**Hand-over after the visit: spindle motor for a machining centre**

The customer builds machining centres and sells them through dealers. He needs an induction motor, with belt pulley and adjustable mounting, that drives the spindle and holds full torque at standstill for tapping. We expect 400 a year. It is an upper-middle product: a stopped machine costs him more than a dearer motor, but he compares prices.

**Rating**
- 9 kW at 6000 rpm, 10,000 rpm at most; 57 N m from standstill to 1500 rpm.
- His vector drive gives 230 V and 55 A, and reads a resolver and a thermistor. A separate 230 V auxiliary supply is available.
- Belt pull 1700 N, sideways. Shaft and pulley must stand 86 N m in a jam.
- Insulation class F in 40 °C air. Coolant mist and fine chips must stay out of windings and bearings. There is no cooling liquid at the motor.

**Fit**
- Flange IEC FF265 and shaft end 48 k6 x 110, so that dealers can also sell the motor for other machines.
- The machine holds it by four M12 bolts, 196 mm across and 275 mm high. Between the upper and lower bolts it is open for 240 mm.
- Belt HTD 8M, 30 mm wide, on 45 teeth, its middle 51 mm in front of the machine's mounting face. At least 20 mm of sideways adjustment.
- Room: 670 mm from the mounting face back to a closed panel; 200 mm to either side of the shaft, 210 above, 170 below, cable fittings included.
- Power arrives through 1 inch conduit on one side, the other cables on the opposite side.
- At most 170 kg, for the fitters' hoist.

**Service**
- Bearings last 10,000 hours at 6000 rpm without regreasing.
- Dealers' fitters change pulley and bearings with ordinary workshop tools.

**Our side**
We are a motor works with machine shop and foundry. The foundry pours aluminium by gravity only and keeps no pure aluminium. Windings are laid by hand.

The designer's answer:

## What the rating really asks

9 kW at 6000 rpm is 14.3 N m. The harder point is 57 N m at 1500 rpm, which is also 9 kW and must hold down to standstill. Losses are then high while the shaft gives no air, so cooling can't depend on shaft speed.

The belt pulls 1700 N at 69 mm in front of the flange. A jam puts 86 N m on key and pulley. At 10,000 rpm the given 45 teeth run the belt at 8 x 45 x 10,000 / 60 = 60 m/s.

## Five choices that shape the motor

| Question | Chosen | Alternative, and why it loses |
|---|---|---|
| Cooling | Separate axial fan behind the motor | A shaft fan stops with the spindle. A fan on the side needs 131 + 60 + 52 mm of intake = 243 mm; 200 is allowed. |
| Body | Bare welded stack with air ducts in its corners | A jacket round a 216 mm stack, with 15 mm of air and two 8 mm skins, is 278 mm across. It fits, but adds a long casting and a joint that heat must cross. |
| Rotor cage | Cast A356 | Copper bars lose less, but 28 bars need 56 brazed joints, or 22,400 a year. |
| Terminal box | Above the fan tunnel | On the stack it would need fixings in thin sheets. |
| Belt adjustment | Separate slotted plate | Slots in the flange would spoil FF265 and its pilot. |

## Stator: 30 turns against 230 V

The stack is 256 mm long and 260 mm across flats, with a 130 mm bore and 36 slots. Four poles and 30 turns a phase at 0.75 T give about 135 V at 50 Hz. Full power therefore starts at 1500 rpm, and the remaining voltage serves field weakening above it. At 135 V and 55 A the supply is 12.9 kVA, so 9 kW needs power factor times efficiency of 0.70.

The 5.7 mm teeth carry 0.75 x 11.34 / 5.7 = 1.5 T. Between slots and ducts 20 mm of yoke remain, at about 1.2 T. Nine 1.18 mm strands make 9.8 mm², or 5.6 A/mm².

Six groups of three concentric coils lie in two planes, so they can be wound by hand in place. PPSU liners, film separators and glass-filled PPS wedges insulate them.

Sheets are welded on an expanding mandrel between two 15 mm end plates. Joint faces and registers are finished afterwards. The shields have 0.03 mm of play there, which lets the rotor sit about 0.015 mm off centre in a 0.45 mm gap.

## Rotor: a cage in casting alloy

A356 conducts worse than pure aluminium, so each of the 28 bars gets 88 mm². At 303 A that is 3.4 A/mm². The cage still loses an estimated 0.5 kW at 55 A.

A steel cup at each end closes the mould and holds the end ring. At 10,000 rpm a free ring would carry about 2680 x 55² = 8 MPa. That is modest, but the alloy is hot and soft, and the steel rim guards against creep. Sixteen tapped holes in each cup take balance screws.

## Shaft line against the belt

| Point | Demand | What is there |
|---|---|---|
| Front bearing | 1700 x 462 / 362.5 = 2170 N | 6211, rated about 43 kN: 21,600 h at 6000 rpm from the belt alone |
| Rear bearing | 1700 x 99.5 / 362.5 = 470 N, plus rotor weight | 6009, rated about 21 kN: over 40,000 h, weight and spring included |
| Shaft, 52 mm relief | 1700 x 89 = 151 N m | 11 MPa in bending |
| Key | 86 / 0.024 = 3580 N | 42 x 3.5 mm of flank: 24 MPa |

The front bearing is fixed by a locknut and an inner cap. The rear one floats against a wave spring of about 220 N, because a shaft 10 K warmer than the body grows 0.04 mm over the span. A brushless resolver sits on the rear stub under its own sealed cover.

The pulley is shrunk on by 0.025 mm and keyed. A 2 mm lip is clamped between shaft end and retaining disc. The lip needs room, so the shaft end is faced back to 108 mm.

## Holding it together and to the machine

Four M10 bolts run from the front shield through the stack into the rear shield. At 45 N m each pulls about 45 / (0.2 x 0.01) = 22.5 kN and stretches nearly 0.5 mm over 345 mm. That stretch keeps the clamp when the sheets settle.

The 18 mm tension plate centres on the 230 mm pilot. Its 38 x 14 mm slots give 24 mm between end centres. With the weight taken at the stack's middle, 151 kg makes 345 N m at the machine's mounting face. Over 275 mm that is about 1.3 kN for each pair of machine bolts.

## Air outside, windings inside

The fan draws through the rear grille and blows round the closed rear shield. The air passes the four ducts and leaves through corner pockets in the front shield. It never enters the winding's room. At the shaft a flinger runs 0.5 mm inside its recess, followed by a 0.4 mm gap at the neck.

## Pieces and how they are made

At 400 motors a year the sheets repay dies, while shields and housing stay in sand.

| Piece | Material | Process and its demand |
|---|---|---|
| Stator and rotor sheets | M400-50A, 0.5 mm | Stamped; eight notched stator sheets laser-cut |
| End plates, tension plate | S235 | Laser-cut, then machined |
| Cage | A356 | Gravity-cast in a hot die, upper ring fed by risers; a trial casting must show that the thin bars fill |
| Cups, pulley, disc | C45 | Turned; pulley grooves milled |
| Shaft | 42CrMo4 | Turned, seats ground |
| Tie bolts | 42CrMo4 | Upset from rod and threaded |
| Shields | Cast iron | Sand-cast; register and bearing seat ground in one chucking |
| Bearing cap | Cast iron | Turned from tube |
| Rear housing | A356 | Sand-cast, 1° draft, parted through the axis |
| Flinger | 11SMnPb30 | Turned, bore ground |
| Resolver cover | 6061-T6 | Turned |
| Rear cover, entry plates | DC01 | Laser-cut |
| Lid | 5052-H32 | Laser-cut |
| Gaskets | Silicone, NBR | Die-cut |

Bearings, resolver, fan, thermistors, terminals, connectors and screws are bought.

## Cables

Three 16 mm² leads and an earth enter through the conduit adapter and a rubber-lined clamp. They end on M6 studs and an earth screw. The winding's leads leave the rear shield and rise through the box's floor to the same studs. Resolver and thermistors share one screened M12 feed-through; the fan has another, keyed differently. Of the two thermistors one is a spare.

## Building and reaching it again

1. Weld the stack, finish its faces, wind and varnish.
2. Cast the cage, shrink the core on the shaft, grind and balance.
3. Fit cap, bearings and front shield, then slide the rotor in from the front.
4. Add rear shield, tie bolts, flinger and resolver.
5. Fit rear housing, blower and terminals.
6. Fit plate, key, pulley and disc.

The blower comes off with four screws and draws back on a loop of cable. Bearings need the motor on a bench.

## Check against the brief

Pilot, shaft end, pulley seat and cable entries must change as named below, and lifting eyes be added. The model that follows has none of this yet, and all five hold up its release.

| Target | Verdict |
|---|---|
| 9 kW, 57 N m at 55 A | To be tested on the drive |
| 10,000 rpm | To be tested: the rear bearing is at its limiting speed, and the belt at 60 m/s needs its maker's consent |
| 1700 N, 86 N m | Met: 11 MPa in the shaft, trebled for its sharp corners, is 33 of some 300 MPa in bending fatigue; the key has 24 of about 100 MPa allowed |
| Class F | To be tested; estimated rise 85 K of 105 K |
| Mist and chips | To be tested: the shields seal metal to metal, the shaft by narrow gaps |
| No cooling liquid | Met: air only |
| FF265 flange | Missed by the pilot's fit: the 14.5 mm holes on 265 are right, but the 230 mm pilot measures 229.96, and j6 starts at 229.987. It must be finished to 230 j6; the plate's 230.1 mm recess still takes it |
| Shaft end 110 mm | Missed: 108 mm. The shaft must run the full 110, and the pulley's hub grow 2 mm at the front so that its lip still lies against the shaft end |
| Machine bolts and opening | Met: slots 196 x 275 apart; flange bolt heads stay within 210 mm of height |
| Belt | Met: 45 teeth, 42 mm wide, middle 51 mm before the plate |
| Adjustment 20 mm | Met: the slots allow 24 mm; with 24 mm washers behind the plate, the flange's corner leaves about 21. That corner is sand-cast and must be held to size: 1 mm more leaves about 19 |
| Depth 670 mm | Met: 556 mm, leaving 114 for an intake that wants 52 |
| Sides, above, below | Missed at the sides by the outer cables, whose bends need more than 200 mm. The fittings alone keep to 180, 184 and 150 mm; 197 to the side of the machine bolts' middle at the end of the belt adjustment. Both entries must get elbow fittings; their reach within the 200 mm has to be worked out |
| Cable entries | Met: conduit on one side, gland on the other |
| Resolver and thermistor | Met: both fitted, with a spare thermistor |
| 170 kg | Met on paper: the pieces add up to about 151 kg, above the 136 kg aimed at, so the first motor is weighed. The hoist finds no lifting eyes in the model yet |
| 10,000 h bearings | Fatigue met: 21,600 h at the front, of which the rotor's weight, at right angles to the belt, takes under a tenth; grease life to be tested |
| Ordinary tools | Missed for the pulley: it has no puller holes, and about 50 kN behind the rim draw it off. It needs two tapped puller holes and a lighter fit, to be worked out so that the pulley still runs true at 10,000 rpm. For the bearings it isn't shown: a puller's grip behind them has to be tried on the first motor |
| Price | Not costed; the cost of a motor at 400 a year has to be worked out before release |

design.py (build123d, millimetres) builds the pieces and their assembly, and ends with product, the parts list, where each made piece names the folder of its shop programs. Its other words: bodies: what moves as one, the first standing still; joins: how the copies of a body hold; joints: a tree, each at 0 in the pose drawn; flexible: thin and springy; cables: drawn only; order: each copy with the way it comes from, and how far; show: about six seconds of the product at work; stands: false if it is held, hung or bolted down; mounted: what a wall, door or bench holds; part_of: the larger machine; in_place: wound, tied or threaded where it sits; carries: the load of its use; yearly: how many are made in a year; spec: the ratings, loads, sizes and flows of such a product; drives: what moves each axis; tools: tool points with their payload. Part 1 of 3:

FILE: design.py
"""Blower-cooled induction spindle motor, 9 kW, 230 V, 55 A, 6000 rpm (10,000 at most), with tension plate and pulley.

The shaft lies along x, from the flange face at x = 0 to the rear. Round pieces are drawn with their own z along
the shaft and their own y up. A station is a distance behind the flange face.
"""

from functools import cache
from math import asin, atan2, cos, degrees, pi, radians, sin, sqrt, tan

from build123d import *


# ---------------------------------------------------------------- body and stations
FRAME, CORNER_R = 260, 155
FLAT = FRAME / 2
SHIELD_L, END_PLATE, STACK = 72, 15, 256
CORE_FRONT = SHIELD_L + END_PLATE
CORE_REAR = CORE_FRONT + STACK
REAR = CORE_REAR + END_PLATE
SHEET = 0.5
SHEETS = round(STACK / SHEET)
GROOVE_AT, GROOVE_W, GROOVE_FLOOR, GROOVE_DEEP = 54.5, 20, 10, 4
BEAD_R, BEAD_HIGH = 3.5, 1.8
DUCT_IN, DUCT_SIDE, DUCT_WALL, DUCT_R = 129.5, 65, 6.5, 4
FIN_ROOT, FIN_SIDE, FIN_WALL, FIN_AT, FIN = 108, 62, 5, 11, 3  # inside the stack the ducts widen down to the yoke, between two fins
NOTCH_AT, NOTCH_W, NOTCH_DEEP = 28, 26, 5
REGISTER, REGISTER_DEEP, REGISTER_LEAD, WINDING_ROOM = 222, 4, 0.6, 210
TIE_AT, TIE, TIE_HOLE, TIE_L, TIE_THREAD = (52, 111), 10, 11, 360, 30  # M10 tie bolts
TIE_HEAD, TIE_KEY, TIE_KEY_DEEP, TIE_WASHER = 16, 8, 5.5, 1  # head as ISO 4762, on a safety washer pressed flat
TIES = [(a * TIE_AT[0], b * TIE_AT[1]) for a in (1, -1) for b in (1, -1)]
LUG_AT = (115, 52)  # M8 screws of the rear housing
LUGS = [(a * LUG_AT[0], b * LUG_AT[1]) for b in (1, -1) for a in (1, -1)]
DOWEL, DOWEL_L, DOWEL_SEAT, DOWEL_HOLE = 6, 24, 5.97, 6.2  # tight in the end plates, free in what they clock
SHIELD_DOWEL, HOUSING_DOWEL = (34, -113), (119, 34)
HOUSING_DOWELS = [(a * HOUSING_DOWEL[0], a * HOUSING_DOWEL[1]) for a in (1, -1)]
DOWEL_DEEP = DOWEL_L - END_PLATE + 1.5
SLIP, REGISTER_PLAY, PILOT_PLAY = 0.04, 0.03, 0.1  # play of a small seat, of the shields' registers (H6/h6: 3% of the air gap off centre) and of the flange's pilot
SHRINK, HEAVY_SHRINK = 0.025, 0.09  # interference of the shrink fits: what is pulled off for service, and what stays on
CAST_CLEAR = 4  # between the rough faces of rear shield and housing

# ---------------------------------------------------------------- stator slots and winding
BORE, SLOTS, TOOTH = 130, 36, 5.7
SLOT_PITCH = 360 / SLOTS
SLOT_MOUTH, MOUTH_END, SHOULDER, WEDGE_END, SLOT_CENTRE = 3.2, 66, 67.2, 68.7, 83.5
SLOT_R = SLOT_CENTRE * sin(radians(SLOT_PITCH / 2)) - TOOTH / 2
LINER, CUFF, SLOT_PLAY, VARNISH = 0.5, 5, 0.11, 0.02  # the play takes up the stagger of the sheets, and fills with varnish
LIP_GAP = 0.6  # between the liner's two lips
COIL_SPANS = [slots * SLOT_PITCH for slots in (7, 9, 11)]
STRAND_R = 3.2
OUTER_RADII, OUTER_FROM, OUTER_TO = (91.7, 94.7, 97.7), 11.2, 25.8
SEPARATOR, SEPARATOR_ARC, LEG_ARC, LEG_FROM = 0.5, 119, 64, 3
SEPARATOR_AT, LEG_R = OUTER_TO + STRAND_R, OUTER_RADII[0] - STRAND_R - VARNISH - SEPARATOR
INNER_HEIGHTS = [SEPARATOR_AT + SEPARATOR + STRAND_R + 6 * k for k in range(3)]
INNER_FROM, INNER_TO = 72.2, 94
END_WINDING = INNER_HEIGHTS[-1] + STRAND_R
OUTER_GROUPS, INNER_GROUPS = (30, 150, 270), (90, 210, 330)

# ---------------------------------------------------------------- rotor
AIR_GAP, CORE_SEAT = 0.45, 60
ROTOR = BORE - 2 * AIR_GAP
BARS, BRIDGE = 28, 0.6  # the bars lie under bridges so thin that little flux leaks across
BAR_HEAD, BAR_FOOT, BAR_FOOT_R = 6.4, 3.2, 46.5  # a pear of 88 mm2, between teeth of even width
BAR_W, BAR_H, BAR_R = 5, 16.5, 53.25  # a bar's section where it passes the cups
SKEW = SLOT_PITCH
CUP_FLOOR, CUP_R, CUP_PLAY, CAST_GAP = 3, 64.5, 0.2, 0.02
RING_IN, RING_OUT, RING_L = 43.5, 62, 16
CUP_L = CUP_FLOOR + RING_L
TRIM, TRIM_L, TRIM_R, TRIM_HOLES = 6, 10, 37, 16  # balance screws and their tapped holes in each cup: they take out up to 280 g mm a plane

# ---------------------------------------------------------------- shaft and bearings
SHAFT, PULLEY_OUT, PULLEY_LIP = 48, 110, 2  # IEC 60072 shaft end, 48 k6 x 110
SHAFT_OUT = PULLEY_OUT - PULLEY_LIP  # it is faced back for the lip that stops the pulley
KEY_W, KEY_H, KEY_L, KEY_DEEP, KEY_HUB, KEY_AT = 14, 9, 56, 5.5, 3.8, -74  # DIN 6885 A
KEY_ANGLE = 187
FRONT_BEARING, FRONT_BEARING_AT = (55, 100, 21), 20  # 6211
REAR_BEARING, REAR_BEARING_AT = (45, 75, 16), 385  # 6009
FRONT_BEARING_END = FRONT_BEARING_AT + FRONT_BEARING[2]
REAR_BEARING_END = REAR_BEARING_AT + REAR_BEARING[2]
K5 = 0.012
FLINGER, FLINGER_SEAT, FLINGER_L, NECK = 71, 50, 3.5, 52
PULL_THREAD, PULL_R = 4, 30.5  # two tapped holes by which the flinger is drawn off
LOCKNUT, LOCKNUT_L, LOCKNUT_PITCH = 75, 11, 2  # KM11
COLLAR, REAR_SHOULDER, REAR_NECK = 66, 54, 30
CIRCLIP, CIRCLIP_GROOVE = 1.75, 42.5  # DIN 471 for a 45 shaft
STUB, STUB_AT, STUB_THREAD, STUB_PITCH, SHAFT_END = 17, 416, 16, 1.5, 453
SPRING_ROOM, SPRING_STRIP, SPRING_W, SPRING_GAP = 4, 0.7, 5, 3

# ---------------------------------------------------------------- front shield
FLANGE, FLANGE_R, BOLT_CIRCLE, BOLT_HOLE, PILOT, PILOT_L = 20, 149.5, 265, 14.5, 230, 4  # IEC 60072 flange FF265
BOLTS = [(a * BOLT_CIRCLE / sqrt(8), b * BOLT_CIRCLE / sqrt(8)) for a in (1, -1) for b in (1, -1)]
LAND, BARREL_R, RIM_L = 61, 114, 10
LEDGE, LEDGE_AT, TONGUE_W, TONGUE_L = 3, 19.5, 28, 2.5  # the top land ends in a step down to the flange, with a tongue in its middle
WEB_FROM, WEB_TO, FRONT_HUB_R, FRONT_HUB_END = 2, 10, 65, 43
LOBE_W, LOBE_WALL, LOBE_END, RIB = 76, 8, 58, 7
FRONT_CAP_R, FRONT_CAP_L, FRONT_CAP_GAP, FRONT_CAP_SEAT = 57.5, 11, 0.4, 3
NUT_ROOM, NUT_ROOM_AT = 88, 8
TIE_SEAT, TIE_SOCKET = 13.5, 18

# ---------------------------------------------------------------- rear shield and resolver, from the rear end plate
BELL_R, BELL_FLANGE_R, BELL_IN, BELL_OUT, BELL_FACE = 110.5, 113, 58, 64.5, 66
EAR_W, EAR_TOP, EAR_L = 122, 120, 15
REAR_HUB_R, REAR_HUB_END_R, REAR_HUB_AT = 58, 47, 25
BOSS, BOSS_END = 76, 71
RESOLVER, RESOLVER_AT, RESOLVER_SEAT_L, RESOLVER_BODY, RESOLVER_L = 52.4, 57, 15, 47, 28
RESOLVER_ROTOR, RESOLVER_ROTOR_L = 33, 25
CLEAT_R, CLEAT, CLEAT_L, CLEAT_ANGLES = 30.7, 12, 3, (15, 135, 255)
COVER_L, COVER_FLANGE, COVER_WALL, COVER_END, COVER_SCREW_R = 34, 7, 5.5, 3, 52
CORD = 2.5
LEAD_EXIT, LEAD_AT, LEAD_HOLE = (15, 79), 95, 25  # the winding's leads leave through the shield's back, and rise to the box behind it
GROMMET_HOLE, GROMMET_SEAT, GROMMET_AT = 10, 16, 16
SENSOR_R, SENSOR_ANGLE = 80, 330

# ---------------------------------------------------------------- rear housing, from the rear end plate
HOUSING_L, HOUSING_SIDE, DRAFT, WALL = 172, 131, 1, 5.5
BOX_FRONT, BOX_TOP, BOX_BLEND = 15, 177, 3
FLOOR, BOX_WALL, PAD_TOP = 120, 7, 130
LUG_L, LUG_IN, SPOT, COVER_BOSS_L = 22, BELL_FLANGE_R + CAST_CLEAR, 15, 22
LID_W, LID_L, LID, LID_R = 255, 156, 2, 5
LID_AT = BOX_FRONT + LID_L / 2
LID_SCREWS = [(x, z) for x in (-121.5, 0, 121.5) for z in (-71, 71)]
GASKET, SQUEEZED = 2, 1.7
ENTRY, ENTRY_AT, ENTRY_HIGH, ENTRY_FACE, ENTRY_PLATE, ENTRY_SCREW = 68, 132.5, 142, 131.5, 3, 26
ENTRY_OPENING, CONDUIT = 43.5, 33.4  # 1 inch NPT conduit thread
ENTRY_SCREWS = [(a * ENTRY_SCREW, b * ENTRY_SCREW) for a in (1, -1) for b in (1, -1)]
COVER_SHEET, COVER_SCREWS = 3, [(120, 0), (0, 120), (-120, 0), (0, -120)]
FAN, FAN_L, FAN_EAR_R, FAN_HUB_R = 200, 60, 108, 42
GRILLE_FROM, GRILLE_PITCH, GRILLE_SLOT, GRILLE_RINGS, GRILLE_SPOKE = 47.5, 9.3, 6, 6, 8
BOARD_AT, BOARD_ANGLE, BOARD_H, STUD_PITCH, STUD_COLLAR, STUD_L = (-35, 120), 45, 14, 30, 2, 16  # across and along the floor
BOARD_SCREWS = [(BOARD_AT[0] + d * sin(radians(BOARD_ANGLE)), BOARD_AT[1] + d * cos(radians(BOARD_ANGLE))) for d in (-STUD_PITCH / 2, STUD_PITCH / 2)]
SIGNAL_SOCKET, FAN_SOCKET, SOCKET_SEAT, SOCKET_BOSS = (96, 80), (60, 85), 121.5, 26
SOCKET_THREAD, SOCKET_FLANGE, SOCKET_NOSE, SOCKET_NOSE_L = 16, 3, 12, 10  # IEC 61076-2 M12 connectors
SOCKET_L = SOCKET_SEAT - FLOOR + WALL
PLUG, PLUG_GRIP, PLUG_AXIS, PLUG_REACH, PLUG_L, PLUG_TWIN = 16, 9, 16.5, 26, 42, 3
EARTH_AT = (-50, 153)
LUG_PALM, LUG_BARREL, LUG_REACH, POWER_LEAD = 2, 9, 24, 7
THIN_CABLE, CORE_LEAD = 5, 1.2
CLAMP_AT, CLAMP_BORE, CLAMP_W, CLAMP_BAND, CLAMP_REACH = -112, 17, 9, 1.5, 15.5  # DIN 3016 clamp round the supply leads
CLAMP_SCREW = (CLAMP_AT, ENTRY_AT - CLAMP_REACH)
SPRING_WASHER = 1.5  # DIN 6796 for M6, pressed flat
GLAND_CABLES = [(-3.2, 7), (4.2, 6)]  # place along the box and diameter of the signal cable and of the fan's

# ---------------------------------------------------------------- tension plate, pulley and plates
PLATE_W, PLATE_H, PLATE_T, PLATE_HOLE, PLATE_STEP = 260, 300, 18, 76, 0.4
PLATE_RECESS = PILOT + PILOT_PLAY  # for the IEC 60072 pilot
AXIS_HIGH = PLATE_H / 2
LOCK_WASHER = 2.5  # DIN 127 B for M12
SLOT_L, SLOT_W = 38, 14
PLATE_SLOTS = [(a * 98 - 5, b * 137.5) for a in (1, -1) for b in (1, -1)]
TEETH, PULLEY, TEETH_L, TEETH_BEVEL, HUB, HUB_L, HUB_BLEND = 45, 113.2, 42, 2, 80, 20, 1.5
GAP_DEEP, GAP_R, GAP_FLANK, TIP_R = 3.6, 2.63, 7, 1  # ISO 13050 H8M groove for an HTD 8M belt: depth, floor radius, flank angle, tip radius
LIP_BORE, DISC_SPIGOT = 45, 1.5
BELT_FLANGE, BELT_FLANGE_SEAT, BELT_FLANGE_L = 127, 100, 3
BALANCE, BALANCE_R, BALANCE_DEEP, BALANCE_ANGLES = 7, 47, 4, (166.5, 180, 193.5)
DISC, DISC_L, DISC_SCREW_R, DISC_ANGLES = 54, 3, 19, (60, 180, 300)
RATING_L, RATING_W, RATING_T, RATING_AT = 108, 64, 0.5, 274
RIVETS = [(a * 28, b * 50) for a in (1, -1) for b in (1, -1)]
RIVET, RIVET_L, RIVET_PILOT, RIVET_DEEP = 2.5, 4.8, 2, 6
LABEL_L, LABEL_W, LABEL_T, LABEL_AT = 102, 51, 0.2, 163.5

PITCH = {3: 0.5, 4: 0.7, 5: 0.8, 6: 1, 8: 1.25, 10: 1.5, 12: 1.75, 16: 1.5}
TAP_DRILL = {3: 2.5, 4: 3.3, 5: 4.2, 6: 5, 8: 6.8, 10: 8.5, 16: 14.5}
CLEAR = {3: 3.4, 4: 4.5, 5: 5.5, 6: 6.6, 8: 9, 10: 11, 12: 13.5}
THREAD_DEEP = {"disc": 14, "cleat": 8, "resolver cover": 10, "lid": 10, "entry": 9, "rear cover": 15, "board": 9.5, "trim": 12, "earth": 10, "clamp": 8}
UP = (Align.CENTER, Align.CENTER, Align.MIN)
DOWN = (Align.CENTER, Align.CENTER, Align.MAX)


# ================================================================ sketches and cutters that pieces share
def polar(r, angle):
    return r * cos(radians(angle)), r * sin(radians(angle))


def circle_of(r, count, start=0):
    return [polar(r, start + k * 360 / count) for k in range(count)]


def profile(points, plane=Plane.XZ):
    """A polygon; a third number rounds that corner."""
    with BuildSketch(plane) as section:
        Polygon(*[p[:2] for p in points], align=None)
        for p in points:
            if len(p) == 3:
                fillet(section.vertices().sort_by_distance(p[:2])[0], p[2])
    return section.sketch


def drill_depth(d, thread):
    return thread + 2.5 * PITCH[d]


@cache
def tapped(d, thread):
    """A blind tapped hole below z = 0, with its tap drill's point."""
    core, deep = TAP_DRILL[d] / 2, drill_depth(d, thread)
    with BuildPart() as hole:
        revolve(profile([(0, 0), (d / 2, 0), (d / 2, -thread), (core, -thread), (core, -deep), (0, -deep - core * tan(radians(20)))]), Axis.Z)
    return hole.part


def body_outline(inset=0):
    with BuildSketch() as outline:
        Rectangle(FRAME - 2 * inset, FRAME - 2 * inset)
        Circle(CORNER_R - inset, mode=Mode.INTERSECT)
    return outline.sketch


def grooved_outline():
    """The stack's outline: eight grooves, each with the bead that is welded along it."""
    floor = FLAT - GROOVE_DEEP
    with BuildSketch() as groove:
        Polygon((floor, -GROOVE_FLOOR / 2), (FLAT, -GROOVE_W / 2), (FLAT, GROOVE_W / 2), (floor, GROOVE_FLOOR / 2), align=None)
        with Locations((floor + BEAD_HIGH - BEAD_R, 0)):
            Circle(BEAD_R, mode=Mode.SUBTRACT)
    with BuildSketch() as outline:
        add(body_outline())
        with PolarLocations(0, 4):
            with Locations((0, GROOVE_AT), (0, -GROOVE_AT)):
                add(groove.sketch, mode=Mode.SUBTRACT)
    return outline.sketch


def duct(root, side, wall, fins=()):
    """The air duct in one corner."""
    with BuildSketch() as window:
        with Locations((side, side)):
            Rectangle(FLAT - wall - side, FLAT - wall - side, align=Align.MIN)
        Circle(CORNER_R - wall, mode=Mode.INTERSECT)
        Circle(root, mode=Mode.SUBTRACT)
        for offset_by in fins:
            with Locations(polar(offset_by, 135)):
                Rectangle(2 * FRAME, FIN, rotation=45, mode=Mode.SUBTRACT)
        fillet(window.vertices(), DUCT_R / 2 if fins else DUCT_R)
    return window.sketch


def slot_half_width(x, inset=0):
    half = radians(SLOT_PITCH / 2)
    return (SLOT_R - inset) / cos(half) - (SLOT_CENTRE - x) * tan(half)


def slot_room(inset, start):
    """A stator slot's pear shape from radius start outward, between teeth of even width."""
    r, w = SLOT_R - inset, slot_half_width(start, inset)
    dx, dy = polar(r, 90 + SLOT_PITCH / 2)
    with BuildSketch() as room:
        with BuildLine():
            Polyline((SLOT_CENTRE + dx, dy), (start, w), (start, -w), (SLOT_CENTRE + dx, -dy))
            ThreePointArc((SLOT_CENTRE + dx, -dy), (SLOT_CENTRE + r, 0), (SLOT_CENTRE + dx, dy))
        make_face()
    return room.sketch


def mirrored(half):
    return half + [(x, -y) for x, y in half[::-1]]


# ================================================================ stator
def stator_slot():
    with BuildSketch() as slot:
        add(slot_room(0, SHOULDER))
        Polygon(*mirrored([(BORE / 2 - 1, -SLOT_MOUTH / 2), (MOUTH_END, -SLOT_MOUTH / 2), (SHOULDER, -slot_half_width(SHOULDER))]), align=None)
    return slot.sketch


@cache
def stator_sheet():
    with BuildSketch() as sheet:
        add(grooved_outline())
        Circle(BORE / 2, mode=Mode.SUBTRACT)
        with PolarLocations(0, SLOTS, SLOT_PITCH / 2):
            add(stator_slot(), mode=Mode.SUBTRACT)
        with PolarLocations(0, 4):
            add(duct(FIN_ROOT, FIN_SIDE, FIN_WALL, (FIN_AT, -FIN_AT)), mode=Mode.SUBTRACT)
        with Locations(*TIES):
            Circle(TIE_HOLE / 2, mode=Mode.SUBTRACT)
    return sheet.sketch


def make_stator_lamination():
    with BuildPart() as lamination:
        extrude(stator_sheet(), SHEET)
    return lamination.part


def make_notched_lamination():
    # Four of these in a row leave the hole for a drive screw, which bites into the sheets before and behind
    with BuildPart() as lamination:
        extrude(stator_sheet(), SHEET)
        with Locations(*{(x, FLAT, 0) for x, _ in RIVETS}):
            Box(RIVET, 2 * RIVET_DEEP, SHEET, align=UP, mode=Mode.SUBTRACT)
    return lamination.part


def end_plate_blank():
    with BuildSketch() as blank:
        add(grooved_outline())
        with PolarLocations(0, 4):
            add(duct(DUCT_IN, DUCT_SIDE, DUCT_WALL), mode=Mode.SUBTRACT)
            with Locations((FLAT, NOTCH_AT)):
                RectangleRounded(2 * NOTCH_DEEP, NOTCH_W, 2, mode=Mode.SUBTRACT)
        Circle(WINDING_ROOM / 2, mode=Mode.SUBTRACT)
    return blank.sketch


def make_end_plate():
    with BuildPart() as plate:
        extrude(end_plate_blank(), END_PLATE)
        with Locations((0, 0, END_PLATE)):
            Hole(REGISTER / 2, REGISTER_DEEP + 0.5)
        chamfer(plate.edges(Select.LAST).filter_by(GeomType.CIRCLE).sort_by(Axis.Z)[-1], REGISTER_LEAD)
        with Locations(*TIES):
            Hole(TIE_HOLE / 2)
        with Locations(*LUGS):
            Hole(8 / 2)
        with Locations(SHIELD_DOWEL, *HOUSING_DOWELS):
            Hole(DOWEL_SEAT / 2)
    return plate.part


def make_slot_liner():
    """Its two lips close over the coil, under the wedge: 3.3 of creepage from wire to tooth."""
    with BuildPart() as liner:
        with BuildSketch():
            add(slot_room(SLOT_PLAY, WEDGE_END))
            add(slot_room(SLOT_PLAY + LINER, WEDGE_END + LINER), mode=Mode.SUBTRACT)
            with Locations((WEDGE_END, 0)):
                Rectangle(4 * LINER, LIP_GAP, mode=Mode.SUBTRACT)
        extrude(amount=STACK + 2 * CUFF)
    return liner.part


WEDGE = mirrored([(MOUTH_END + 0.1, -SLOT_MOUTH / 2), (SHOULDER + 0.1, -slot_half_width(SHOULDER + 0.1, SLOT_PLAY)), (WEDGE_END, -slot_half_width(WEDGE_END, SLOT_PLAY))])


def make_slot_wedge():
    with BuildPart() as wedge:
        extrude(profile(WEDGE, Plane.XY), STACK + 2 * CUFF, dir=(0, 0, 1))
    return wedge.part


def coil_side():
    return slot_room(SLOT_PLAY + LINER + VARNISH, WEDGE_END + LINER + VARNISH)


def end_turn(start, end, arc):
    """One coil's bundle of wire where it runs round the end of the stack."""
    with BuildSketch(Plane.XZ.rotated((0, 0, -arc / 2))) as bundle:
        SlotCenterPoint(((start[0] + end[0]) / 2, (start[1] + end[1]) / 2), end, 2 * STRAND_R)
    with BuildPart() as turn:
        revolve(bundle.sketch, Axis.Z, arc)
    return turn.part


def make_outer_coil_group():
    """Three concentric coils of five turns, whose ends are bent back toward the yoke. z = 0 is the stack's middle."""
    face, width = STACK / 2, 2 * slot_half_width(WEDGE_END, SLOT_PLAY + LINER) - 0.3
    low, high = face + OUTER_FROM - STRAND_R + 1, face + OUTER_TO + STRAND_R - 1
    with BuildPart() as group:
        for span, r in zip(COIL_SPANS, OUTER_RADII):
            add(end_turn((r, face + OUTER_FROM), (r, face + OUTER_TO), span + 4))
            knee = extrude(profile([(WEDGE_END + 1, low), (r, low), (r, high), (WEDGE_END + 1, high, 15)]), width / 2, both=True, mode=Mode.PRIVATE)
            side = extrude(coil_side(), low + 4, dir=(0, 0, 1), mode=Mode.PRIVATE)
            with Locations(Rot(0, 0, span / 2), Rot(0, 0, -span / 2)):
                add([knee, side])
        mirror(about=Plane.XY)
    return group.part


def make_inner_coil_group():
    """Three concentric coils of five turns, whose ends cross over the outer groups."""
    with BuildPart() as group:
        for span, high in zip(COIL_SPANS, INNER_HEIGHTS):
            add(end_turn((INNER_FROM, STACK / 2 + high), (INNER_TO, STACK / 2 + high), span + 7))
            side = extrude(coil_side(), STACK / 2 + high + 1, dir=(0, 0, 1), mode=Mode.PRIVATE)
            with Locations(Rot(0, 0, span / 2), Rot(0, 0, -span / 2)):
                add(side)
        mirror(about=Plane.XY)
    return group.part


def sector(r, arc):
    with BuildSketch() as slice_of:
        Polygon((0, 0), *[polar(FRAME, k * arc / 2) for k in (-1, 0, 1)], align=None)
        Circle(r, mode=Mode.INTERSECT)
    return slice_of.sketch


def make_phase_separator():
    """It covers a whole outer group where the two other phases cross it, and is notched for their legs."""
    with BuildPart() as separator:
        with BuildSketch():
            add(sector(OUTER_RADII[-1] + 2, SEPARATOR_ARC))
            Circle(INNER_FROM - 2, mode=Mode.SUBTRACT)
            add(sector(LEG_R, LEG_ARC), mode=Mode.SUBTRACT)
        extrude(amount=SEPARATOR)
    return separator.part


def make_leg_separator():
    """It stands between an outer group and the six legs of the other phases, from behind their liners' cuffs up to the phase separator."""
    with BuildPart() as separator:
        with BuildSketch(Plane.XZ):
            with Locations((LEG_R, 0)):
                Rectangle(SEPARATOR, SEPARATOR_AT - LEG_FROM, align=Align.MIN)
        revolve(axis=Axis.Z, revolution_arc=LEG_ARC)
    return separator.part


def make_lacing():
    corners = [(LEG_R + SEPARATOR / 2, LEG_FROM + STRAND_R), (OUTER_RADII[-1], OUTER_FROM), (OUTER_RADII[-1], OUTER_TO), (INNER_TO, INNER_HEIGHTS[-1]), (INNER_FROM, INNER_HEIGHTS[-1]), (INNER_FROM, INNER_HEIGHTS[0])]
    with BuildSketch() as hollow:
        Polygon(*corners, align=None)
        offset(amount=STRAND_R)
    with BuildPart() as tape:
        with BuildSketch(Plane.XZ.rotated((0, 0, -1.3))):
            Polygon(*corners, align=None)
            offset(amount=STRAND_R + 0.4)
            add(hollow.sketch, mode=Mode.SUBTRACT)
        revolve(axis=Axis.Z, revolution_arc=2.6)
    return tape.part


def make_thermistor():
    with BuildPart() as sensor:
        with BuildSketch():
            SlotOverall(12, 4.5)
        extrude(amount=2.5)
    return sensor.part


# ================================================================ rotor
def bar_section(inset=0):
    head_at, head, foot = ROTOR / 2 - BRIDGE - BAR_HEAD / 2, BAR_HEAD / 2 - inset, BAR_FOOT / 2 - inset
    dx, dy = polar(1, 90 + degrees(asin((head - foot) / (head_at - BAR_FOOT_R))))
    corners = mirrored([(BAR_FOOT_R + foot * dx, -foot * dy), (head_at + head * dx, -head * dy)])
    with BuildSketch() as section:
        with BuildLine():
            Line(*corners[:2])
            ThreePointArc(corners[1], (head_at + head, 0), corners[2])
            Line(*corners[2:])
            ThreePointArc(corners[3], (BAR_FOOT_R - foot, 0), corners[0])
        make_face()
    return section.sketch


def make_rotor_lamination():
    """Every sheet is shrunk onto the shaft, and the finished core is ground true to the bearing seats."""
    with BuildPart() as lamination:
        with BuildSketch():
            Circle(ROTOR / 2)
            Circle(CORE_SEAT / 2, mode=Mode.SUBTRACT)
            with PolarLocations(0, BARS):
                add(bar_section(), mode=Mode.SUBTRACT)
        extrude(amount=SHEET)
    return lamination.part


def bored(d, z0, z1, lead=0.5):
    """A bore's outline from z1 down to z0, with a lead-in at both mouths."""
    return [(d / 2 + lead, z1), (d / 2, z1 - lead), (d / 2, z0 + lead), (d / 2 + lead, z0)]


CUP_BORE = bored(CORE_SEAT, 0, CUP_L)
CUP_GROOVE = [(RING_OUT, CUP_L), (RING_OUT, CUP_FLOOR), (RING_IN, CUP_FLOOR), (RING_IN, CUP_L)]
TRIM_PLACES = circle_of(TRIM_R, TRIM_HOLES)


def make_end_ring_cup():
    """Its rim keeps the end ring from spreading; its hub grips the shaft, shuts the stack and takes the balance screws."""
    with BuildPart() as cup:
        revolve(profile(CUP_BORE + [(CUP_R, 0), (CUP_R, CUP_L)] + CUP_GROOVE), Axis.Z)
        with BuildSketch():
            with PolarLocations(BAR_R, BARS):
                SlotOverall(BAR_H, BAR_W)
        extrude(amount=CUP_FLOOR, mode=Mode.SUBTRACT)
        with Locations(*[(x, y, CUP_L) for x, y in TRIM_PLACES]):
            add(tapped(TRIM, THREAD_DEEP["trim"]), mode=Mode.SUBTRACT)
    return cup.part


@cache
def skewed_bar():
    """One bar on its helix, with the straight ends that pass the cups into the end rings. z = 0 is the stack's middle."""
    across = lambda k: Plane.XY.offset(k * (STACK / 2 - CAST_GAP)).rotated((0, 0, k * SKEW / 2))
    with BuildPart() as bar:
        loft([across(k) * bar_section(CAST_GAP) for k in (-1, -0.5, 0, 0.5, 1)])
        for k in (-1, 1):
            with BuildSketch(across(k)):
                with Locations((BAR_R, 0)):
                    SlotOverall(BAR_H - CUP_PLAY, BAR_W - CUP_PLAY)
            extrude(amount=k * (CUP_FLOOR + 1))
    return bar.part


END_RING = [(r, STACK / 2 + z) for r, z in CUP_GROOVE]


def make_rotor_cage():
    """Bars and end rings are cast into the stack as one. At 55 A a bar carries 303 A and a ring 681 A: 0.5 kW in all, hot."""
    with BuildPart() as cage:
        revolve(profile(END_RING), Axis.Z)
        mirror(about=Plane.XY)
        with PolarLocations(0, BARS):
            add(skewed_bar())
    return cage.part


def steps(*runs):
    """A turned outline from runs of (diameter, from, to, chamfer at from, chamfer at to)."""
    points = []
    for d, z0, z1, c0, c1 in runs:
        points += [(d / 2 - c0, z0), (d / 2, z0 + c0)] if c0 else [(d / 2, z0)]
        points += [(d / 2, z1 - c1), (d / 2 - c1, z1)] if c1 else [(d / 2, z1)]
    return points


NUT_THREAD = (FRONT_BEARING_AT - LOCKNUT_L - 0.5, FRONT_BEARING_AT - 3)
COLLAR_END, SEAT_END = CORE_FRONT - CUP_L, CORE_REAR + CUP_L + 2
STUB_END = STUB_AT + RESOLVER_ROTOR_L
SHAFT_RUNS = {
    "end": (SHAFT + K5, -SHAFT_OUT, 0, 0.6, 0),
    "flinger": (FLINGER_SEAT + SHRINK, 0, FLINGER_L, 0.3, 0),
    "neck": (NECK, FLINGER_L, NUT_THREAD[0], 0, 0),
    "nut thread": (FRONT_BEARING[0], *NUT_THREAD, 1.5, 0),
    "nut relief": (NECK, NUT_THREAD[1], FRONT_BEARING_AT + 1, 0, 0),
    "front bearing": (FRONT_BEARING[0] + K5, FRONT_BEARING_AT + 1, FRONT_BEARING_END, 0, 0),
    "collar": (COLLAR, FRONT_BEARING_END, COLLAR_END, 0.5, 0.5),
    "core": (CORE_SEAT + HEAVY_SHRINK, COLLAR_END, SEAT_END, 0, 1),
    "shoulder": (REAR_SHOULDER, SEAT_END, REAR_BEARING_AT, 0, 0.5),
    "rear bearing": (REAR_BEARING[0] + K5, REAR_BEARING_AT, REAR_BEARING_END, 0, 0),
    "circlip": (CIRCLIP_GROOVE, REAR_BEARING_END, REAR_BEARING_END + CIRCLIP + 0.1, 0, 0),
    "lead": (REAR_BEARING[0] - 0.2, REAR_BEARING_END + CIRCLIP + 0.1, REAR_BEARING_END + 6, 0, 1),
    "rear neck": (REAR_NECK, REAR_BEARING_END + 6, STUB_AT, 0, 0.5),
    "stub": (STUB - SLIP / 2, STUB_AT, STUB_END - 2, 0, 0),
    "stub relief": (STUB_THREAD - 2.4, STUB_END - 2, STUB_END + 1, 0, 0),
    "stub thread": (STUB_THREAD, STUB_END + 1, SHAFT_END, 0, 1),
}


def make_shaft():
    with BuildPart() as shaft:
        revolve(profile([(0, -SHAFT_OUT), *steps(*SHAFT_RUNS.values()), (0, SHAFT_END)]), Axis.Z)
        with BuildSketch(Plane.YZ.offset(SHAFT / 2 - KEY_DEEP)):
            with Locations((0, KEY_AT)):
                SlotOverall(KEY_L, KEY_W, rotation=90)
        extrude(amount=KEY_H, mode=Mode.SUBTRACT)
        with Locations(*[Pos(*polar(DISC_SCREW_R, a), -SHAFT_OUT) * Rot(180, 0, 0) for a in DISC_ANGLES]):
            add(tapped(5, THREAD_DEEP["disc"]), mode=Mode.SUBTRACT)
    return shaft.part


def make_key():
    with BuildPart() as key:
        with BuildSketch(Plane.YZ):
            SlotOverall(KEY_L, KEY_W, rotation=90)
        extrude(amount=KEY_H)
        chamfer(key.faces().filter_by(Axis.X).edges(), 0.4)
    return key.part


FLINGER_OUTSIDE = steps((FLINGER, 0, FLINGER_L, 0.5, 0))
FLINGER_BORE = bored(FLINGER_SEAT, 0, FLINGER_L)
PULL_HOLES = circle_of(PULL_R, 2)


def make_flinger():
    with BuildPart() as flinger:
        revolve(profile(FLINGER_OUTSIDE + FLINGER_BORE), Axis.Z)
        with Locations(*PULL_HOLES):
            Hole(PULL_THREAD / 2)
    return flinger.part


# ================================================================ pulley
PULLEY_L = HUB_L + TEETH_L + BELT_FLANGE_L
PULLEY_HUB = [(HUB / 2 - 1, 0), (HUB / 2, 1), (HUB / 2, HUB_L, HUB_BLEND)]
PULLEY_RIM = steps((PULLEY, HUB_L, HUB_L + TEETH_L, TEETH_BEVEL, 0), (BELT_FLANGE_SEAT + HEAVY_SHRINK, HUB_L + TEETH_L, PULLEY_L, 0, 0.5))
PULLEY_SEAT = SHAFT + K5 - SHRINK  # M6 on the k6 shaft end: 50 kN draw it off
PULLEY_BORE = [*bored(PULLEY_SEAT, 0, PULLEY_L, 1)[:2], (PULLEY_SEAT / 2, PULLEY_LIP), (LIP_BORE / 2, PULLEY_LIP), *bored(LIP_BORE, 0, PULLEY_LIP, 0.3)[2:]]
GAP_CENTRE = PULLEY / 2 - GAP_DEEP + GAP_R


def toothed_outline():
    """Round-bottomed grooves, and teeth with rounded tips."""
    dx, dy = polar(GAP_R, 90 + GAP_FLANK)
    foot, top = (GAP_CENTRE + dx, dy), (GAP_CENTRE + dx + GAP_DEEP, dy + GAP_DEEP * tan(radians(GAP_FLANK)))
    with BuildSketch() as groove:
        with BuildLine():
            Polyline(*mirrored([foot, top]))
            ThreePointArc(foot, (GAP_CENTRE - GAP_R, 0), (foot[0], -dy))
        make_face()
    with BuildSketch() as outline:
        Circle(PULLEY / 2)
        with PolarLocations(0, TEETH, 180 / TEETH):
            add(groove.sketch, mode=Mode.SUBTRACT)
        fillet([v for v in outline.vertices() if Vector(v).length > PULLEY / 2 - 0.01 and abs(v.Y) > 0.01], TIP_R)
    return outline.sketch


def make_pulley():
    """Keyed, and clamped by its lip between shaft end and disc. With the disc off, a jaw puller behind the rim draws it."""
    with BuildPart() as pulley:
        revolve(profile(PULLEY_HUB + PULLEY_RIM + PULLEY_BORE), Axis.Z)
        with BuildSketch():
            Circle(PULLEY)
            add(toothed_outline(), mode=Mode.SUBTRACT)
            Rectangle(SHAFT / 2 + KEY_HUB, KEY_W, align=(Align.MIN, Align.CENTER))
        extrude(amount=PULLEY_L, mode=Mode.SUBTRACT)
        with Locations(*[(*polar(BALANCE_R, a), HUB_L) for a in BALANCE_ANGLES]):
            Cylinder(BALANCE / 2, BALANCE_DEEP, align=UP, mode=Mode.SUBTRACT)
    return pulley.part


BELT_FLANGE_OUTSIDE = [(PULLEY / 2 + 0.4, 0), (BELT_FLANGE / 2, 1.2), (BELT_FLANGE / 2, BELT_FLANGE_L)]
BELT_FLANGE_BORE = bored(BELT_FLANGE_SEAT, 0, BELT_FLANGE_L)


def make_belt_flange():
    with BuildPart() as flange:
        revolve(profile(BELT_FLANGE_OUTSIDE + BELT_FLANGE_BORE), Axis.Z)
    return flange.part


DISC_OUTSIDE = steps((LIP_BORE - SLIP, -DISC_SPIGOT, 0, 0.3, 0), (DISC, 0, DISC_L, 0, 0.5))


def make_retaining_disc():
    with BuildPart() as disc:
        revolve(profile([(0, -DISC_SPIGOT), *DISC_OUTSIDE, (0, DISC_L)]), Axis.Z)
        with PolarLocations(DISC_SCREW_R, len(DISC_ANGLES)):
            Hole(CLEAR[5] / 2)
    return disc.part


# ================================================================ end shields, tie bolt and bearing cap
@cache
def corner_pocket():
    """The room behind one corner of the flange, for its nut and for the air that leaves the duct."""
    with BuildSketch() as corner:
        with Locations((LAND, LAND)):
            Rectangle(FLAT, FLAT, align=Align.MIN)
    with BuildPart() as pocket:
        with BuildSketch(Plane.XY.offset(FLANGE)) as floor:
            add(corner.sketch)
            Circle(BARREL_R, mode=Mode.SUBTRACT)
            fillet(floor.vertices().sort_by_distance((0, 0))[:2], 10)
        extrude(amount=SHIELD_L - RIM_L - FLANGE)
        fillet(pocket.faces().filter_by(Axis.Z).edges(), 4)
        with BuildSketch(Plane.XY.offset(SHIELD_L - 2 * RIM_L)):
            add(corner.sketch)
            Circle(DUCT_IN, mode=Mode.SUBTRACT)
        extrude(amount=3 * RIM_L)
    return pocket.part


def front_room(stock=0):
    """The front shield's inside: a ring for the end winding, a lobe under each land, and four ribs."""
    r, top, hub_end = WINDING_ROOM / 2, SHIELD_L + 4 * REGISTER_DEEP, FRONT_HUB_END + stock
    with BuildPart() as lobe:
        with BuildSketch(Plane.XY.offset(WEB_TO)):
            with Locations((FLAT - LOBE_WALL, 0)):
                RectangleRounded(40, LOBE_W, 8, align=(Align.MAX, Align.CENTER))
        extrude(amount=LOBE_END - WEB_TO)
        fillet(lobe.faces().filter_by(Axis.Z).edges(), 4)
    with BuildPart() as room:
        revolve(profile([(0, hub_end), (FRONT_HUB_R, hub_end), (FRONT_HUB_R + 1, WEB_TO, 5), (r - 1, WEB_TO, 5), (r, SHIELD_L), (r, top), (0, top)]), Axis.Z)
        rib = extrude(profile([(FRONT_HUB_R - 2, 0), (r + 2, 0), (r + 2, WEB_TO + 10), (FRONT_HUB_R - 2, WEB_TO + 20)]), RIB / 2, both=True, mode=Mode.PRIVATE)
        with PolarLocations(0, 4):
            add(lobe.part)
        with PolarLocations(0, 4, 45):
            add(rib, mode=Mode.SUBTRACT)
    return room.part


def front_dish():
    """The recess in the flange face between hub and pilot."""
    with BuildPart() as dish:
        revolve(profile([(FRONT_HUB_R + 1, -3 * PILOT_L), (PILOT / 2 - 7, -3 * PILOT_L), (PILOT / 2 - 9, WEB_FROM, 3), (FRONT_HUB_R + 3, WEB_FROM, 3)]), Axis.Z)
    return dish.part


FLINGER_ROOM = [(FLINGER / 2 + 0.5, -PILOT_L), (FLINGER / 2 + 0.5, FLINGER_L + 0.5), (NECK / 2 + 0.4, FLINGER_L + 0.5), (NECK / 2 + 0.4, NUT_ROOM_AT)]
FRONT_SEAT = [(FRONT_BEARING[1] / 2 + 1, FRONT_HUB_END), (FRONT_BEARING[1] / 2, FRONT_HUB_END - 1), (FRONT_BEARING[1] / 2, FRONT_BEARING_AT), (NUT_ROOM / 2, FRONT_BEARING_AT), (NUT_ROOM / 2, NUT_ROOM_AT)]
PILOT_SPIGOT = steps((PILOT - SLIP, -PILOT_L, 0, 0.8, 0))
FRONT_SPIGOT = (REGISTER - REGISTER_PLAY, SHIELD_L, SHIELD_L + REGISTER_DEEP, 0, 0.8)
FRONT_CAP_SCREWS = circle_of(FRONT_CAP_R, 4, 45)
FRONT_DOWEL = (-SHIELD_DOWEL[0], SHIELD_DOWEL[1])


def drafted(width, *heights):
    """Points of a wall that is widest at the flange's back, where the mould parts."""
    return [(width - abs(z - FLANGE) * tan(radians(DRAFT)), z) for z in heights]


def front_flats():
    side = drafted(FLAT + 0.5, -FLANGE, FLANGE, SHIELD_L + FLANGE)
    outline = side + [(-x, z) for x, z in side[::-1]]
    with BuildPart() as flats:
        extrude(profile(outline, Plane.XZ), FRAME, both=True)
        extrude(profile(outline, Plane.YZ), FRAME, both=True, mode=Mode.INTERSECT)
        low, high = drafted(FLAT + 0.5 - LEDGE, -2 * FLANGE, LEDGE_AT)
        extrude(profile([low, (*high, LEDGE - 0.5), (FRAME, LEDGE_AT), (FRAME, low[1])], Plane.YZ), FRAME, both=True, mode=Mode.SUBTRACT)
        tongue = [(TONGUE_W / 2 + 2 * TONGUE_L, LEDGE_AT + 0.5), (TONGUE_W / 2 - TONGUE_L, LEDGE_AT - TONGUE_L, 6)]
        with BuildPart(mode=Mode.PRIVATE) as pad:
            extrude(profile(tongue + [(-x, *rest) for x, *rest in tongue[::-1]]), -FRAME, dir=(0, -1, 0))
            extrude(profile(outline, Plane.YZ), FRAME, both=True, mode=Mode.INTERSECT)
        add(pad.part)
    return flats.part


def make_front_shield():
    with BuildPart() as shield:
        revolve(profile([(0, -PILOT_L), *PILOT_SPIGOT, *drafted(FLANGE_R, 0, FLANGE, SHIELD_L), *steps(FRONT_SPIGOT), (0, SHIELD_L + REGISTER_DEEP)]), Axis.Z)
        add(front_flats(), mode=Mode.INTERSECT)
        with PolarLocations(0, 4):
            add(corner_pocket(), mode=Mode.SUBTRACT)
        add([front_room(), front_dish()], mode=Mode.SUBTRACT)
        revolve(profile([(0, -PILOT_L), *FLINGER_ROOM, *FRONT_SEAT[::-1], (0, FRONT_HUB_END)]), Axis.Z, mode=Mode.SUBTRACT)
        with Locations(*BOLTS):
            Cylinder(BOLT_HOLE / 2, FLANGE, align=UP, mode=Mode.SUBTRACT)
        with Locations(*[Pos(x, y, 0) * Rot(180, 0, 0) for x, y in TIES]):
            CounterBoreHole(TIE_HOLE / 2, TIE_SOCKET / 2, TIE_SEAT)
        with Locations(*[Pos(x, y, -PILOT_L) * Rot(180, 0, 0) for x, y in FRONT_CAP_SCREWS]):
            CounterBoreHole(CLEAR[6] / 2, 11 / 2, PILOT_L + FRONT_CAP_SEAT)
        with Locations((*FRONT_DOWEL, SHIELD_L)):
            Cylinder(DOWEL_HOLE / 2, DOWEL_DEEP, align=DOWN, mode=Mode.SUBTRACT)
    return shield.part


def make_tie_bolt():
    """Drawn up to 45 N m. Its head sets its depth, and its long shank keeps the clamp as the stack settles."""
    with BuildPart() as bolt:
        revolve(profile([(0, -TIE_L), *steps((TIE, -TIE_L, 0, 1, 0), (TIE_HEAD, 0, TIE, 0, 0)), (0, TIE)]), Axis.Z)
        with BuildSketch(Plane.XY.offset(TIE)):
            RegularPolygon(TIE_KEY / 2, 6, major_radius=False)
        extrude(amount=-TIE_KEY_DEEP, mode=Mode.SUBTRACT)
        with Locations((0, 0, TIE - TIE_KEY_DEEP)):
            Cone(0, TIE_KEY / 2, TIE_KEY / 2 * tan(radians(31)), align=DOWN, mode=Mode.SUBTRACT)
    return bolt.part


CAP_SPIGOT = FRONT_HUB_END + FRONT_CAP_GAP - FRONT_BEARING_END
FRONT_CAP_OUTSIDE = steps((FRONT_BEARING[1] - 0.1, 0, CAP_SPIGOT, 0.5, 0), (2 * FRONT_HUB_R, CAP_SPIGOT, CAP_SPIGOT + FRONT_CAP_L, 0, 1))
FRONT_CAP_BORE = [(COLLAR / 2 + 1, CAP_SPIGOT + FRONT_CAP_L), (COLLAR / 2 + 0.5, CAP_SPIGOT + FRONT_CAP_L - 0.5), (COLLAR / 2 + 0.5, 4), (NUT_ROOM / 2, 4), (NUT_ROOM / 2, 0)]


def make_front_bearing_cap():
    """Its spigot clamps the bearing's outer ring; the recess holds spent grease."""
    with BuildPart() as cap:
        revolve(profile(FRONT_CAP_OUTSIDE + FRONT_CAP_BORE), Axis.Z)
        with Locations(*FRONT_CAP_SCREWS):
            Hole(6 / 2)
    return cap.part


REAR_SPIGOT = (REGISTER - REGISTER_PLAY, -REGISTER_DEEP, 0, 0.8, 0)
SPRING_SEAT = REAR_BEARING_END - REAR + SPRING_ROOM
SPRING_SEAT_R = REAR_BEARING[1] / 2 - SPRING_W - 2
REAR_SEAT = [(REAR_BEARING[1] / 2 + 1, REAR_HUB_AT), (REAR_BEARING[1] / 2, REAR_HUB_AT + 1), (REAR_BEARING[1] / 2, SPRING_SEAT), (SPRING_SEAT_R, SPRING_SEAT), (SPRING_SEAT_R, SPRING_SEAT + 4), (REAR_NECK / 2 + 1, SPRING_SEAT + 4)]
RESOLVER_POCKET = [(RESOLVER / 2 + 0.5, BOSS_END), (RESOLVER / 2, BOSS_END - 0.5), (RESOLVER / 2, RESOLVER_AT), (REAR_NECK / 2 + 1, RESOLVER_AT)]
BELL_BOSS = steps((BOSS - SLIP, BELL_FACE, BOSS_END, 0, 1))
SENSOR_EXIT = polar(SENSOR_R, SENSOR_ANGLE)
RESOLVER_COVER_SCREWS = circle_of(COVER_SCREW_R, 4, 45)
CLEATS = [polar(CLEAT_R, a) for a in CLEAT_ANGLES]
BELL_OUTSIDE = [(BELL_R, EAR_L), (BELL_R - 1, BELL_OUT, 10), (REAR_HUB_R + 3, BELL_OUT), (REAR_HUB_R + 2, BELL_FACE)]


def ears():
    with BuildSketch() as flange:
        RectangleRounded(EAR_W, 2 * EAR_TOP, 9)
        Circle(BELL_FLANGE_R)
    return flange.sketch


def rear_room(stock=0):
    """The rear shield's inside, with four ribs from hub to wall."""
    r, hub = WINDING_ROOM / 2, REAR_HUB_AT - stock
    with BuildPart() as room:
        revolve(profile([(0, -4 * REGISTER_DEEP), (r, -4 * REGISTER_DEEP), (r, 0), (r - 1, BELL_IN, 5), (REAR_HUB_R + 1, BELL_IN, 5), (REAR_HUB_R, BELL_IN - 10), (REAR_HUB_END_R, REAR_HUB_AT + 0.5), (REAR_HUB_END_R - 0.1, hub), (0, hub)]), Axis.Z)
        rib = extrude(profile([(REAR_HUB_END_R, BELL_IN - 14), (r + 2, BELL_IN - 6), (r + 2, BELL_OUT), (REAR_HUB_END_R, BELL_OUT)]), RIB / 2, both=True, mode=Mode.PRIVATE)
        with PolarLocations(0, 4, 45):
            add(rib, mode=Mode.SUBTRACT)
    return room.part

def make_rear_shield():
    """The shielded bearing floats in its seat, with nothing before it, against the wave spring."""
    with BuildPart() as shield:
        revolve(profile([(0, -REGISTER_DEEP), *steps(REAR_SPIGOT), *BELL_OUTSIDE, *BELL_BOSS, (0, BOSS_END)]), Axis.Z)
        extrude(ears(), EAR_L)
        add(rear_room(), mode=Mode.SUBTRACT)
        revolve(profile([(0, REAR_HUB_AT), *REAR_SEAT, *RESOLVER_POCKET[::-1], (0, BOSS_END)]), Axis.Z, mode=Mode.SUBTRACT)
        with Locations(*TIES):
            Hole(TIE / 2)
        with Locations(SHIELD_DOWEL):
            Hole(DOWEL_HOLE / 2)
        with Locations(*[(x, y, BELL_FACE) for x, y in RESOLVER_COVER_SCREWS]):
            add(tapped(5, THREAD_DEEP["resolver cover"]), mode=Mode.SUBTRACT)
        with Locations(*[(x, y, BOSS_END) for x, y in CLEATS]):
            add(tapped(3, THREAD_DEEP["cleat"]), mode=Mode.SUBTRACT)
        with Locations(LEAD_EXIT):
            Hole(LEAD_HOLE / 2)
        with Locations((*SENSOR_EXIT, BELL_OUT)):
            CounterBoreHole(GROMMET_HOLE / 2, GROMMET_SEAT / 2, BELL_OUT - BELL_IN - WALL)
    return shield.part


SEAL_R, SEAL_L = BOSS / 2 + 1.35 * CORD, 0.8 * CORD
RESOLVER_COVER_OUTSIDE = steps((2 * REAR_HUB_R + 2, 0, COVER_FLANGE, 0, 0.5), (BOSS + 2 * COVER_WALL, COVER_FLANGE, COVER_L, 0, 2))
RESOLVER_COVER_BORE = [(SEAL_R, 0), (SEAL_R, SEAL_L), (BOSS / 2, SEAL_L), (BOSS / 2, COVER_L - COVER_END), (0, COVER_L - COVER_END)]


def make_resolver_cover():
    with BuildPart() as cover:
        revolve(profile([(0, COVER_L), *RESOLVER_COVER_OUTSIDE[::-1], *RESOLVER_COVER_BORE]), Axis.Z)
        with Locations(*RESOLVER_COVER_SCREWS):
            Hole(CLEAR[5] / 2)
        with Locations(Pos(BOSS / 2, 0, GROMMET_AT) * Rot(0, 90, 0)):
            Hole(GROMMET_HOLE / 2, 2 * COVER_WALL)
    return cover.part


# ================================================================ rear housing and its covers
def side_at(y, inset=0):
    """Half the housing's width: its sides lean in from the parting through the axis."""
    return HOUSING_SIDE - inset - abs(y) * tan(radians(DRAFT))


def housing_section(inset=0, top=None):
    """The body's outline with drafted sides; with top, its upper half rises square to that height."""
    low, high = inset - FLAT, top or FLAT - inset
    with BuildSketch() as keep:
        Circle(CORNER_R - inset)
        if top:
            Rectangle(2 * FRAME, FRAME, align=(Align.CENTER, Align.MIN))
    with BuildSketch() as section:
        right = [(side_at(low, inset), low), (side_at(0, inset), 0), (side_at(high, inset), high)]
        Polygon(*right, *[(-x, y) for x, y in right[::-1]], align=None)
        add(keep.sketch, mode=Mode.INTERSECT)
    return section.sketch


def floor_plane(y):
    """A level plane in the terminal box: x across, y toward the front, z up."""
    return Plane(origin=(0, y, 0), x_dir=(1, 0, 0), z_dir=(0, 1, 0))


def on_floor(y, places):
    return [floor_plane(y).location * Pos(x, -z) for x, z in places]


def entry_plane(side, x=ENTRY_FACE):
    return Plane(origin=(side * x, ENTRY_HIGH, ENTRY_AT), x_dir=(0, 0, -side), z_dir=(side, 0, 0))


def housing_block(stock=0):
    """The housing's outside, without the entry pads."""
    lean = tan(radians(DRAFT))
    with BuildPart() as box:
        extrude(housing_section(top=BOX_TOP + stock), HOUSING_L + stock)
        front = [(0, BOX_FRONT - BOX_TOP * lean), (FRAME, BOX_FRONT + (FRAME - BOX_TOP) * lean), (FRAME, FRAME), (0, FRAME)]
        extrude(profile(front, Plane.YZ), FRAME, both=True, mode=Mode.INTERSECT)
        fillet([e for e in box.faces().sort_by(Axis.Z)[0].edges() if abs(e.center().X) > FLAT / 2], 3)
    with BuildPart() as block:
        extrude(Pos(0, 0, -stock) * housing_section(), HOUSING_L + 2 * stock)
        add(box.part)
        fillet([e for e in block.edges() if abs(e.center().Z - BOX_FRONT) < 2 and e.length > 20 and e.center().Y < FLAT + 1], BOX_BLEND)
    return block.part


def air_tunnel(beyond=1):
    """The room for shield and fan, with the lugs and bosses that stand in it."""
    ceiling, wall_end = FLOOR - WALL, BOX_FRONT + BOX_WALL
    with BuildPart() as middle:
        extrude(Pos(0, 0, wall_end) * housing_section(WALL, ceiling), HOUSING_L - BOX_WALL - wall_end)
        fillet(middle.edges().filter_by(Axis.Z).group_by(Axis.Y)[-1], 6)
    with BuildPart() as tunnel:
        extrude(Pos(0, 0, -beyond) * housing_section(WALL), HOUSING_L + 2 * beyond)
        with Locations((0, ceiling, EAR_L + CAST_CLEAR)):
            Box(FRAME, FRAME, FRAME, align=(Align.CENTER, Align.MIN, Align.MIN), mode=Mode.SUBTRACT)
        add(middle.part)
        with BuildSketch(Plane.XY.offset(-beyond)):
            with Locations(*[(a * (LUG_AT[0] + 10), b * (LUG_AT[1] + HOUSING_DOWEL[1]) / 2) for a in (1, -1) for b in (1, -1)]):
                RectangleRounded(38, 34, 9)
            Circle(LUG_IN, mode=Mode.SUBTRACT)
        extrude(amount=beyond + LUG_L + 1.5, mode=Mode.SUBTRACT)
        with BuildSketch(Plane.XY.offset(HOUSING_L + beyond)):
            with PolarLocations(COVER_SCREWS[0][0] + 4, len(COVER_SCREWS)):
                SlotOverall(24, 16)
        extrude(amount=-beyond - COVER_BOSS_L, mode=Mode.SUBTRACT)
    return tunnel.part


FLOOR_BOSSES = [*[(p, 16, PAD_TOP) for p in (*BOARD_SCREWS, EARTH_AT)], (CLAMP_SCREW, 12, PAD_TOP), *[(p, SOCKET_BOSS, SOCKET_SEAT) for p in (SIGNAL_SOCKET, FAN_SOCKET)]]
FLOOR_THREADS = [(5, "board", BOARD_SCREWS), (6, "earth", [EARTH_AT]), (4, "clamp", [CLAMP_SCREW])]
LEAD_RISE = (LEAD_EXIT[0], LEAD_AT)
LID_HOLES = [(x, LID_AT + z) for x, z in LID_SCREWS]


def terminal_room(beyond=1, stock=0):
    """The terminal box's inside, with its bosses and both entries."""
    front, rear, top = BOX_FRONT + BOX_WALL, HOUSING_L - BOX_WALL, BOX_TOP + beyond
    with BuildPart() as room:
        with Locations((0, FLOOR, front)):
            Box(2 * side_at(BOX_TOP, WALL), top - FLOOR, rear - front, align=(Align.CENTER, Align.MIN, Align.MIN))
        fillet(room.faces().sort_by(Axis.Y)[0].edges(), 3)
        with Locations(*on_floor(FLOOR - 1, LID_HOLES)):
            Cylinder(6, top, align=UP, mode=Mode.SUBTRACT)
        extrude(profile([(FLOOR, front), (FLOOR, front + CAST_CLEAR), (FLOOR + 3 * CAST_CLEAR, front)], Plane.YZ), EAR_W / 2 + 20, both=True, mode=Mode.SUBTRACT)
        for place, d, high in FLOOR_BOSSES:
            with Locations(*on_floor(FLOOR, [place])):
                Cone(d / 2 + 0.5, d / 2 + 0.5 - 0.05 * (high + stock - FLOOR), high + stock - FLOOR, align=UP, mode=Mode.SUBTRACT)
        with Locations((*COVER_SCREWS[1], HOUSING_L)):
            Cylinder(7.5, COVER_BOSS_L, align=DOWN, mode=Mode.SUBTRACT)
        with Locations(*[entry_plane(side).location * Pos(x, y) for side in (1, -1) for x, y in ENTRY_SCREWS]):
            Cylinder(5.5, 14.5, align=DOWN, mode=Mode.SUBTRACT)
        with Locations(*[entry_plane(side, ENTRY_FACE + beyond).location for side in (1, -1)]):
            Cylinder(ENTRY_OPENING / 2, beyond + 15, align=DOWN)
    return room.part


def entry_pads(stock=0):
    with BuildPart() as pads:
        for side in (1, -1):
            with BuildSketch(entry_plane(side, ENTRY_FACE + stock)):
                RectangleRounded(ENTRY + 1, ENTRY + 1, 4.5)
            extrude(amount=-stock - WALL)
    return pads.part


def make_rear_housing():
    with BuildPart() as housing:
        add([housing_block(), entry_pads()])
        add([air_tunnel(), terminal_room()], mode=Mode.SUBTRACT)
        with Locations(*[(x, y, LUG_L + 2) for x, y in LUGS]):
            Cylinder(CLEAR[8] / 2, LUG_L + 2, align=DOWN, mode=Mode.SUBTRACT)
            Cylinder(SPOT / 2, 2, align=DOWN, mode=Mode.SUBTRACT)
        with Locations(*HOUSING_DOWELS):
            Cylinder(DOWEL_HOLE / 2, LUG_L + 2, align=UP, mode=Mode.SUBTRACT)
        with Locations(*[(x, y, HOUSING_L) for x, y in COVER_SCREWS[::2]]):
            Hole(6 / 2, COVER_BOSS_L + 1)
        with Locations(*[(x, y, HOUSING_L) for x, y in COVER_SCREWS[1::2]]):
            add(tapped(6, THREAD_DEEP["rear cover"]), mode=Mode.SUBTRACT)
        with Locations(*on_floor(BOX_TOP, LID_HOLES)):
            add(tapped(4, THREAD_DEEP["lid"]), mode=Mode.SUBTRACT)
        for d, kind, places in FLOOR_THREADS:
            with Locations(*on_floor(PAD_TOP, places)):
                add(tapped(d, THREAD_DEEP[kind]), mode=Mode.SUBTRACT)
        with Locations(*on_floor(FLOOR, [LEAD_RISE])):
            Hole(LEAD_HOLE / 2, WALL + 1)
        with Locations(*on_floor(SOCKET_SEAT, [SIGNAL_SOCKET, FAN_SOCKET])):
            Hole(SOCKET_THREAD / 2, SOCKET_L + 1)
        for side in (1, -1):
            with Locations(entry_plane(side)):
                with Locations(*ENTRY_SCREWS):
                    add(tapped(4, THREAD_DEEP["entry"]), mode=Mode.SUBTRACT)
    return housing.part


def make_lid():
    with BuildPart() as lid:
        with BuildSketch():
            RectangleRounded(LID_W, LID_L, LID_R)
            with Locations(*LID_SCREWS):
                Circle(CLEAR[4] / 2, mode=Mode.SUBTRACT)
        extrude(amount=LID)
    return lid.part


def make_lid_gasket():
    with BuildPart() as gasket:
        with BuildSketch():
            RectangleRounded(LID_W + 3, LID_L + 3, LID_R)
            RectangleRounded(LID_W - 24, LID_L - 26, LID_R, mode=Mode.SUBTRACT)
            with Locations(*LID_SCREWS):
                Circle(CLEAR[4] / 2, mode=Mode.SUBTRACT)
        extrude(amount=GASKET)
    return gasket.part


def entry_square(hole):
    with BuildSketch() as square:
        RectangleRounded(ENTRY, ENTRY, 4)
        Circle(hole / 2, mode=Mode.SUBTRACT)
        with Locations(*ENTRY_SCREWS):
            Circle(CLEAR[4] / 2, mode=Mode.SUBTRACT)
    return square.sketch


def make_entry_plate():
    with BuildPart() as plate:
        extrude(entry_square(CONDUIT + 1), ENTRY_PLATE)
    return plate.part


def make_entry_gasket():
    with BuildPart() as gasket:
        extrude(entry_square(ENTRY_OPENING + 1), GASKET)
    return gasket.part


FAN_SCREWS = circle_of(FAN_EAR_R, 4, 45)
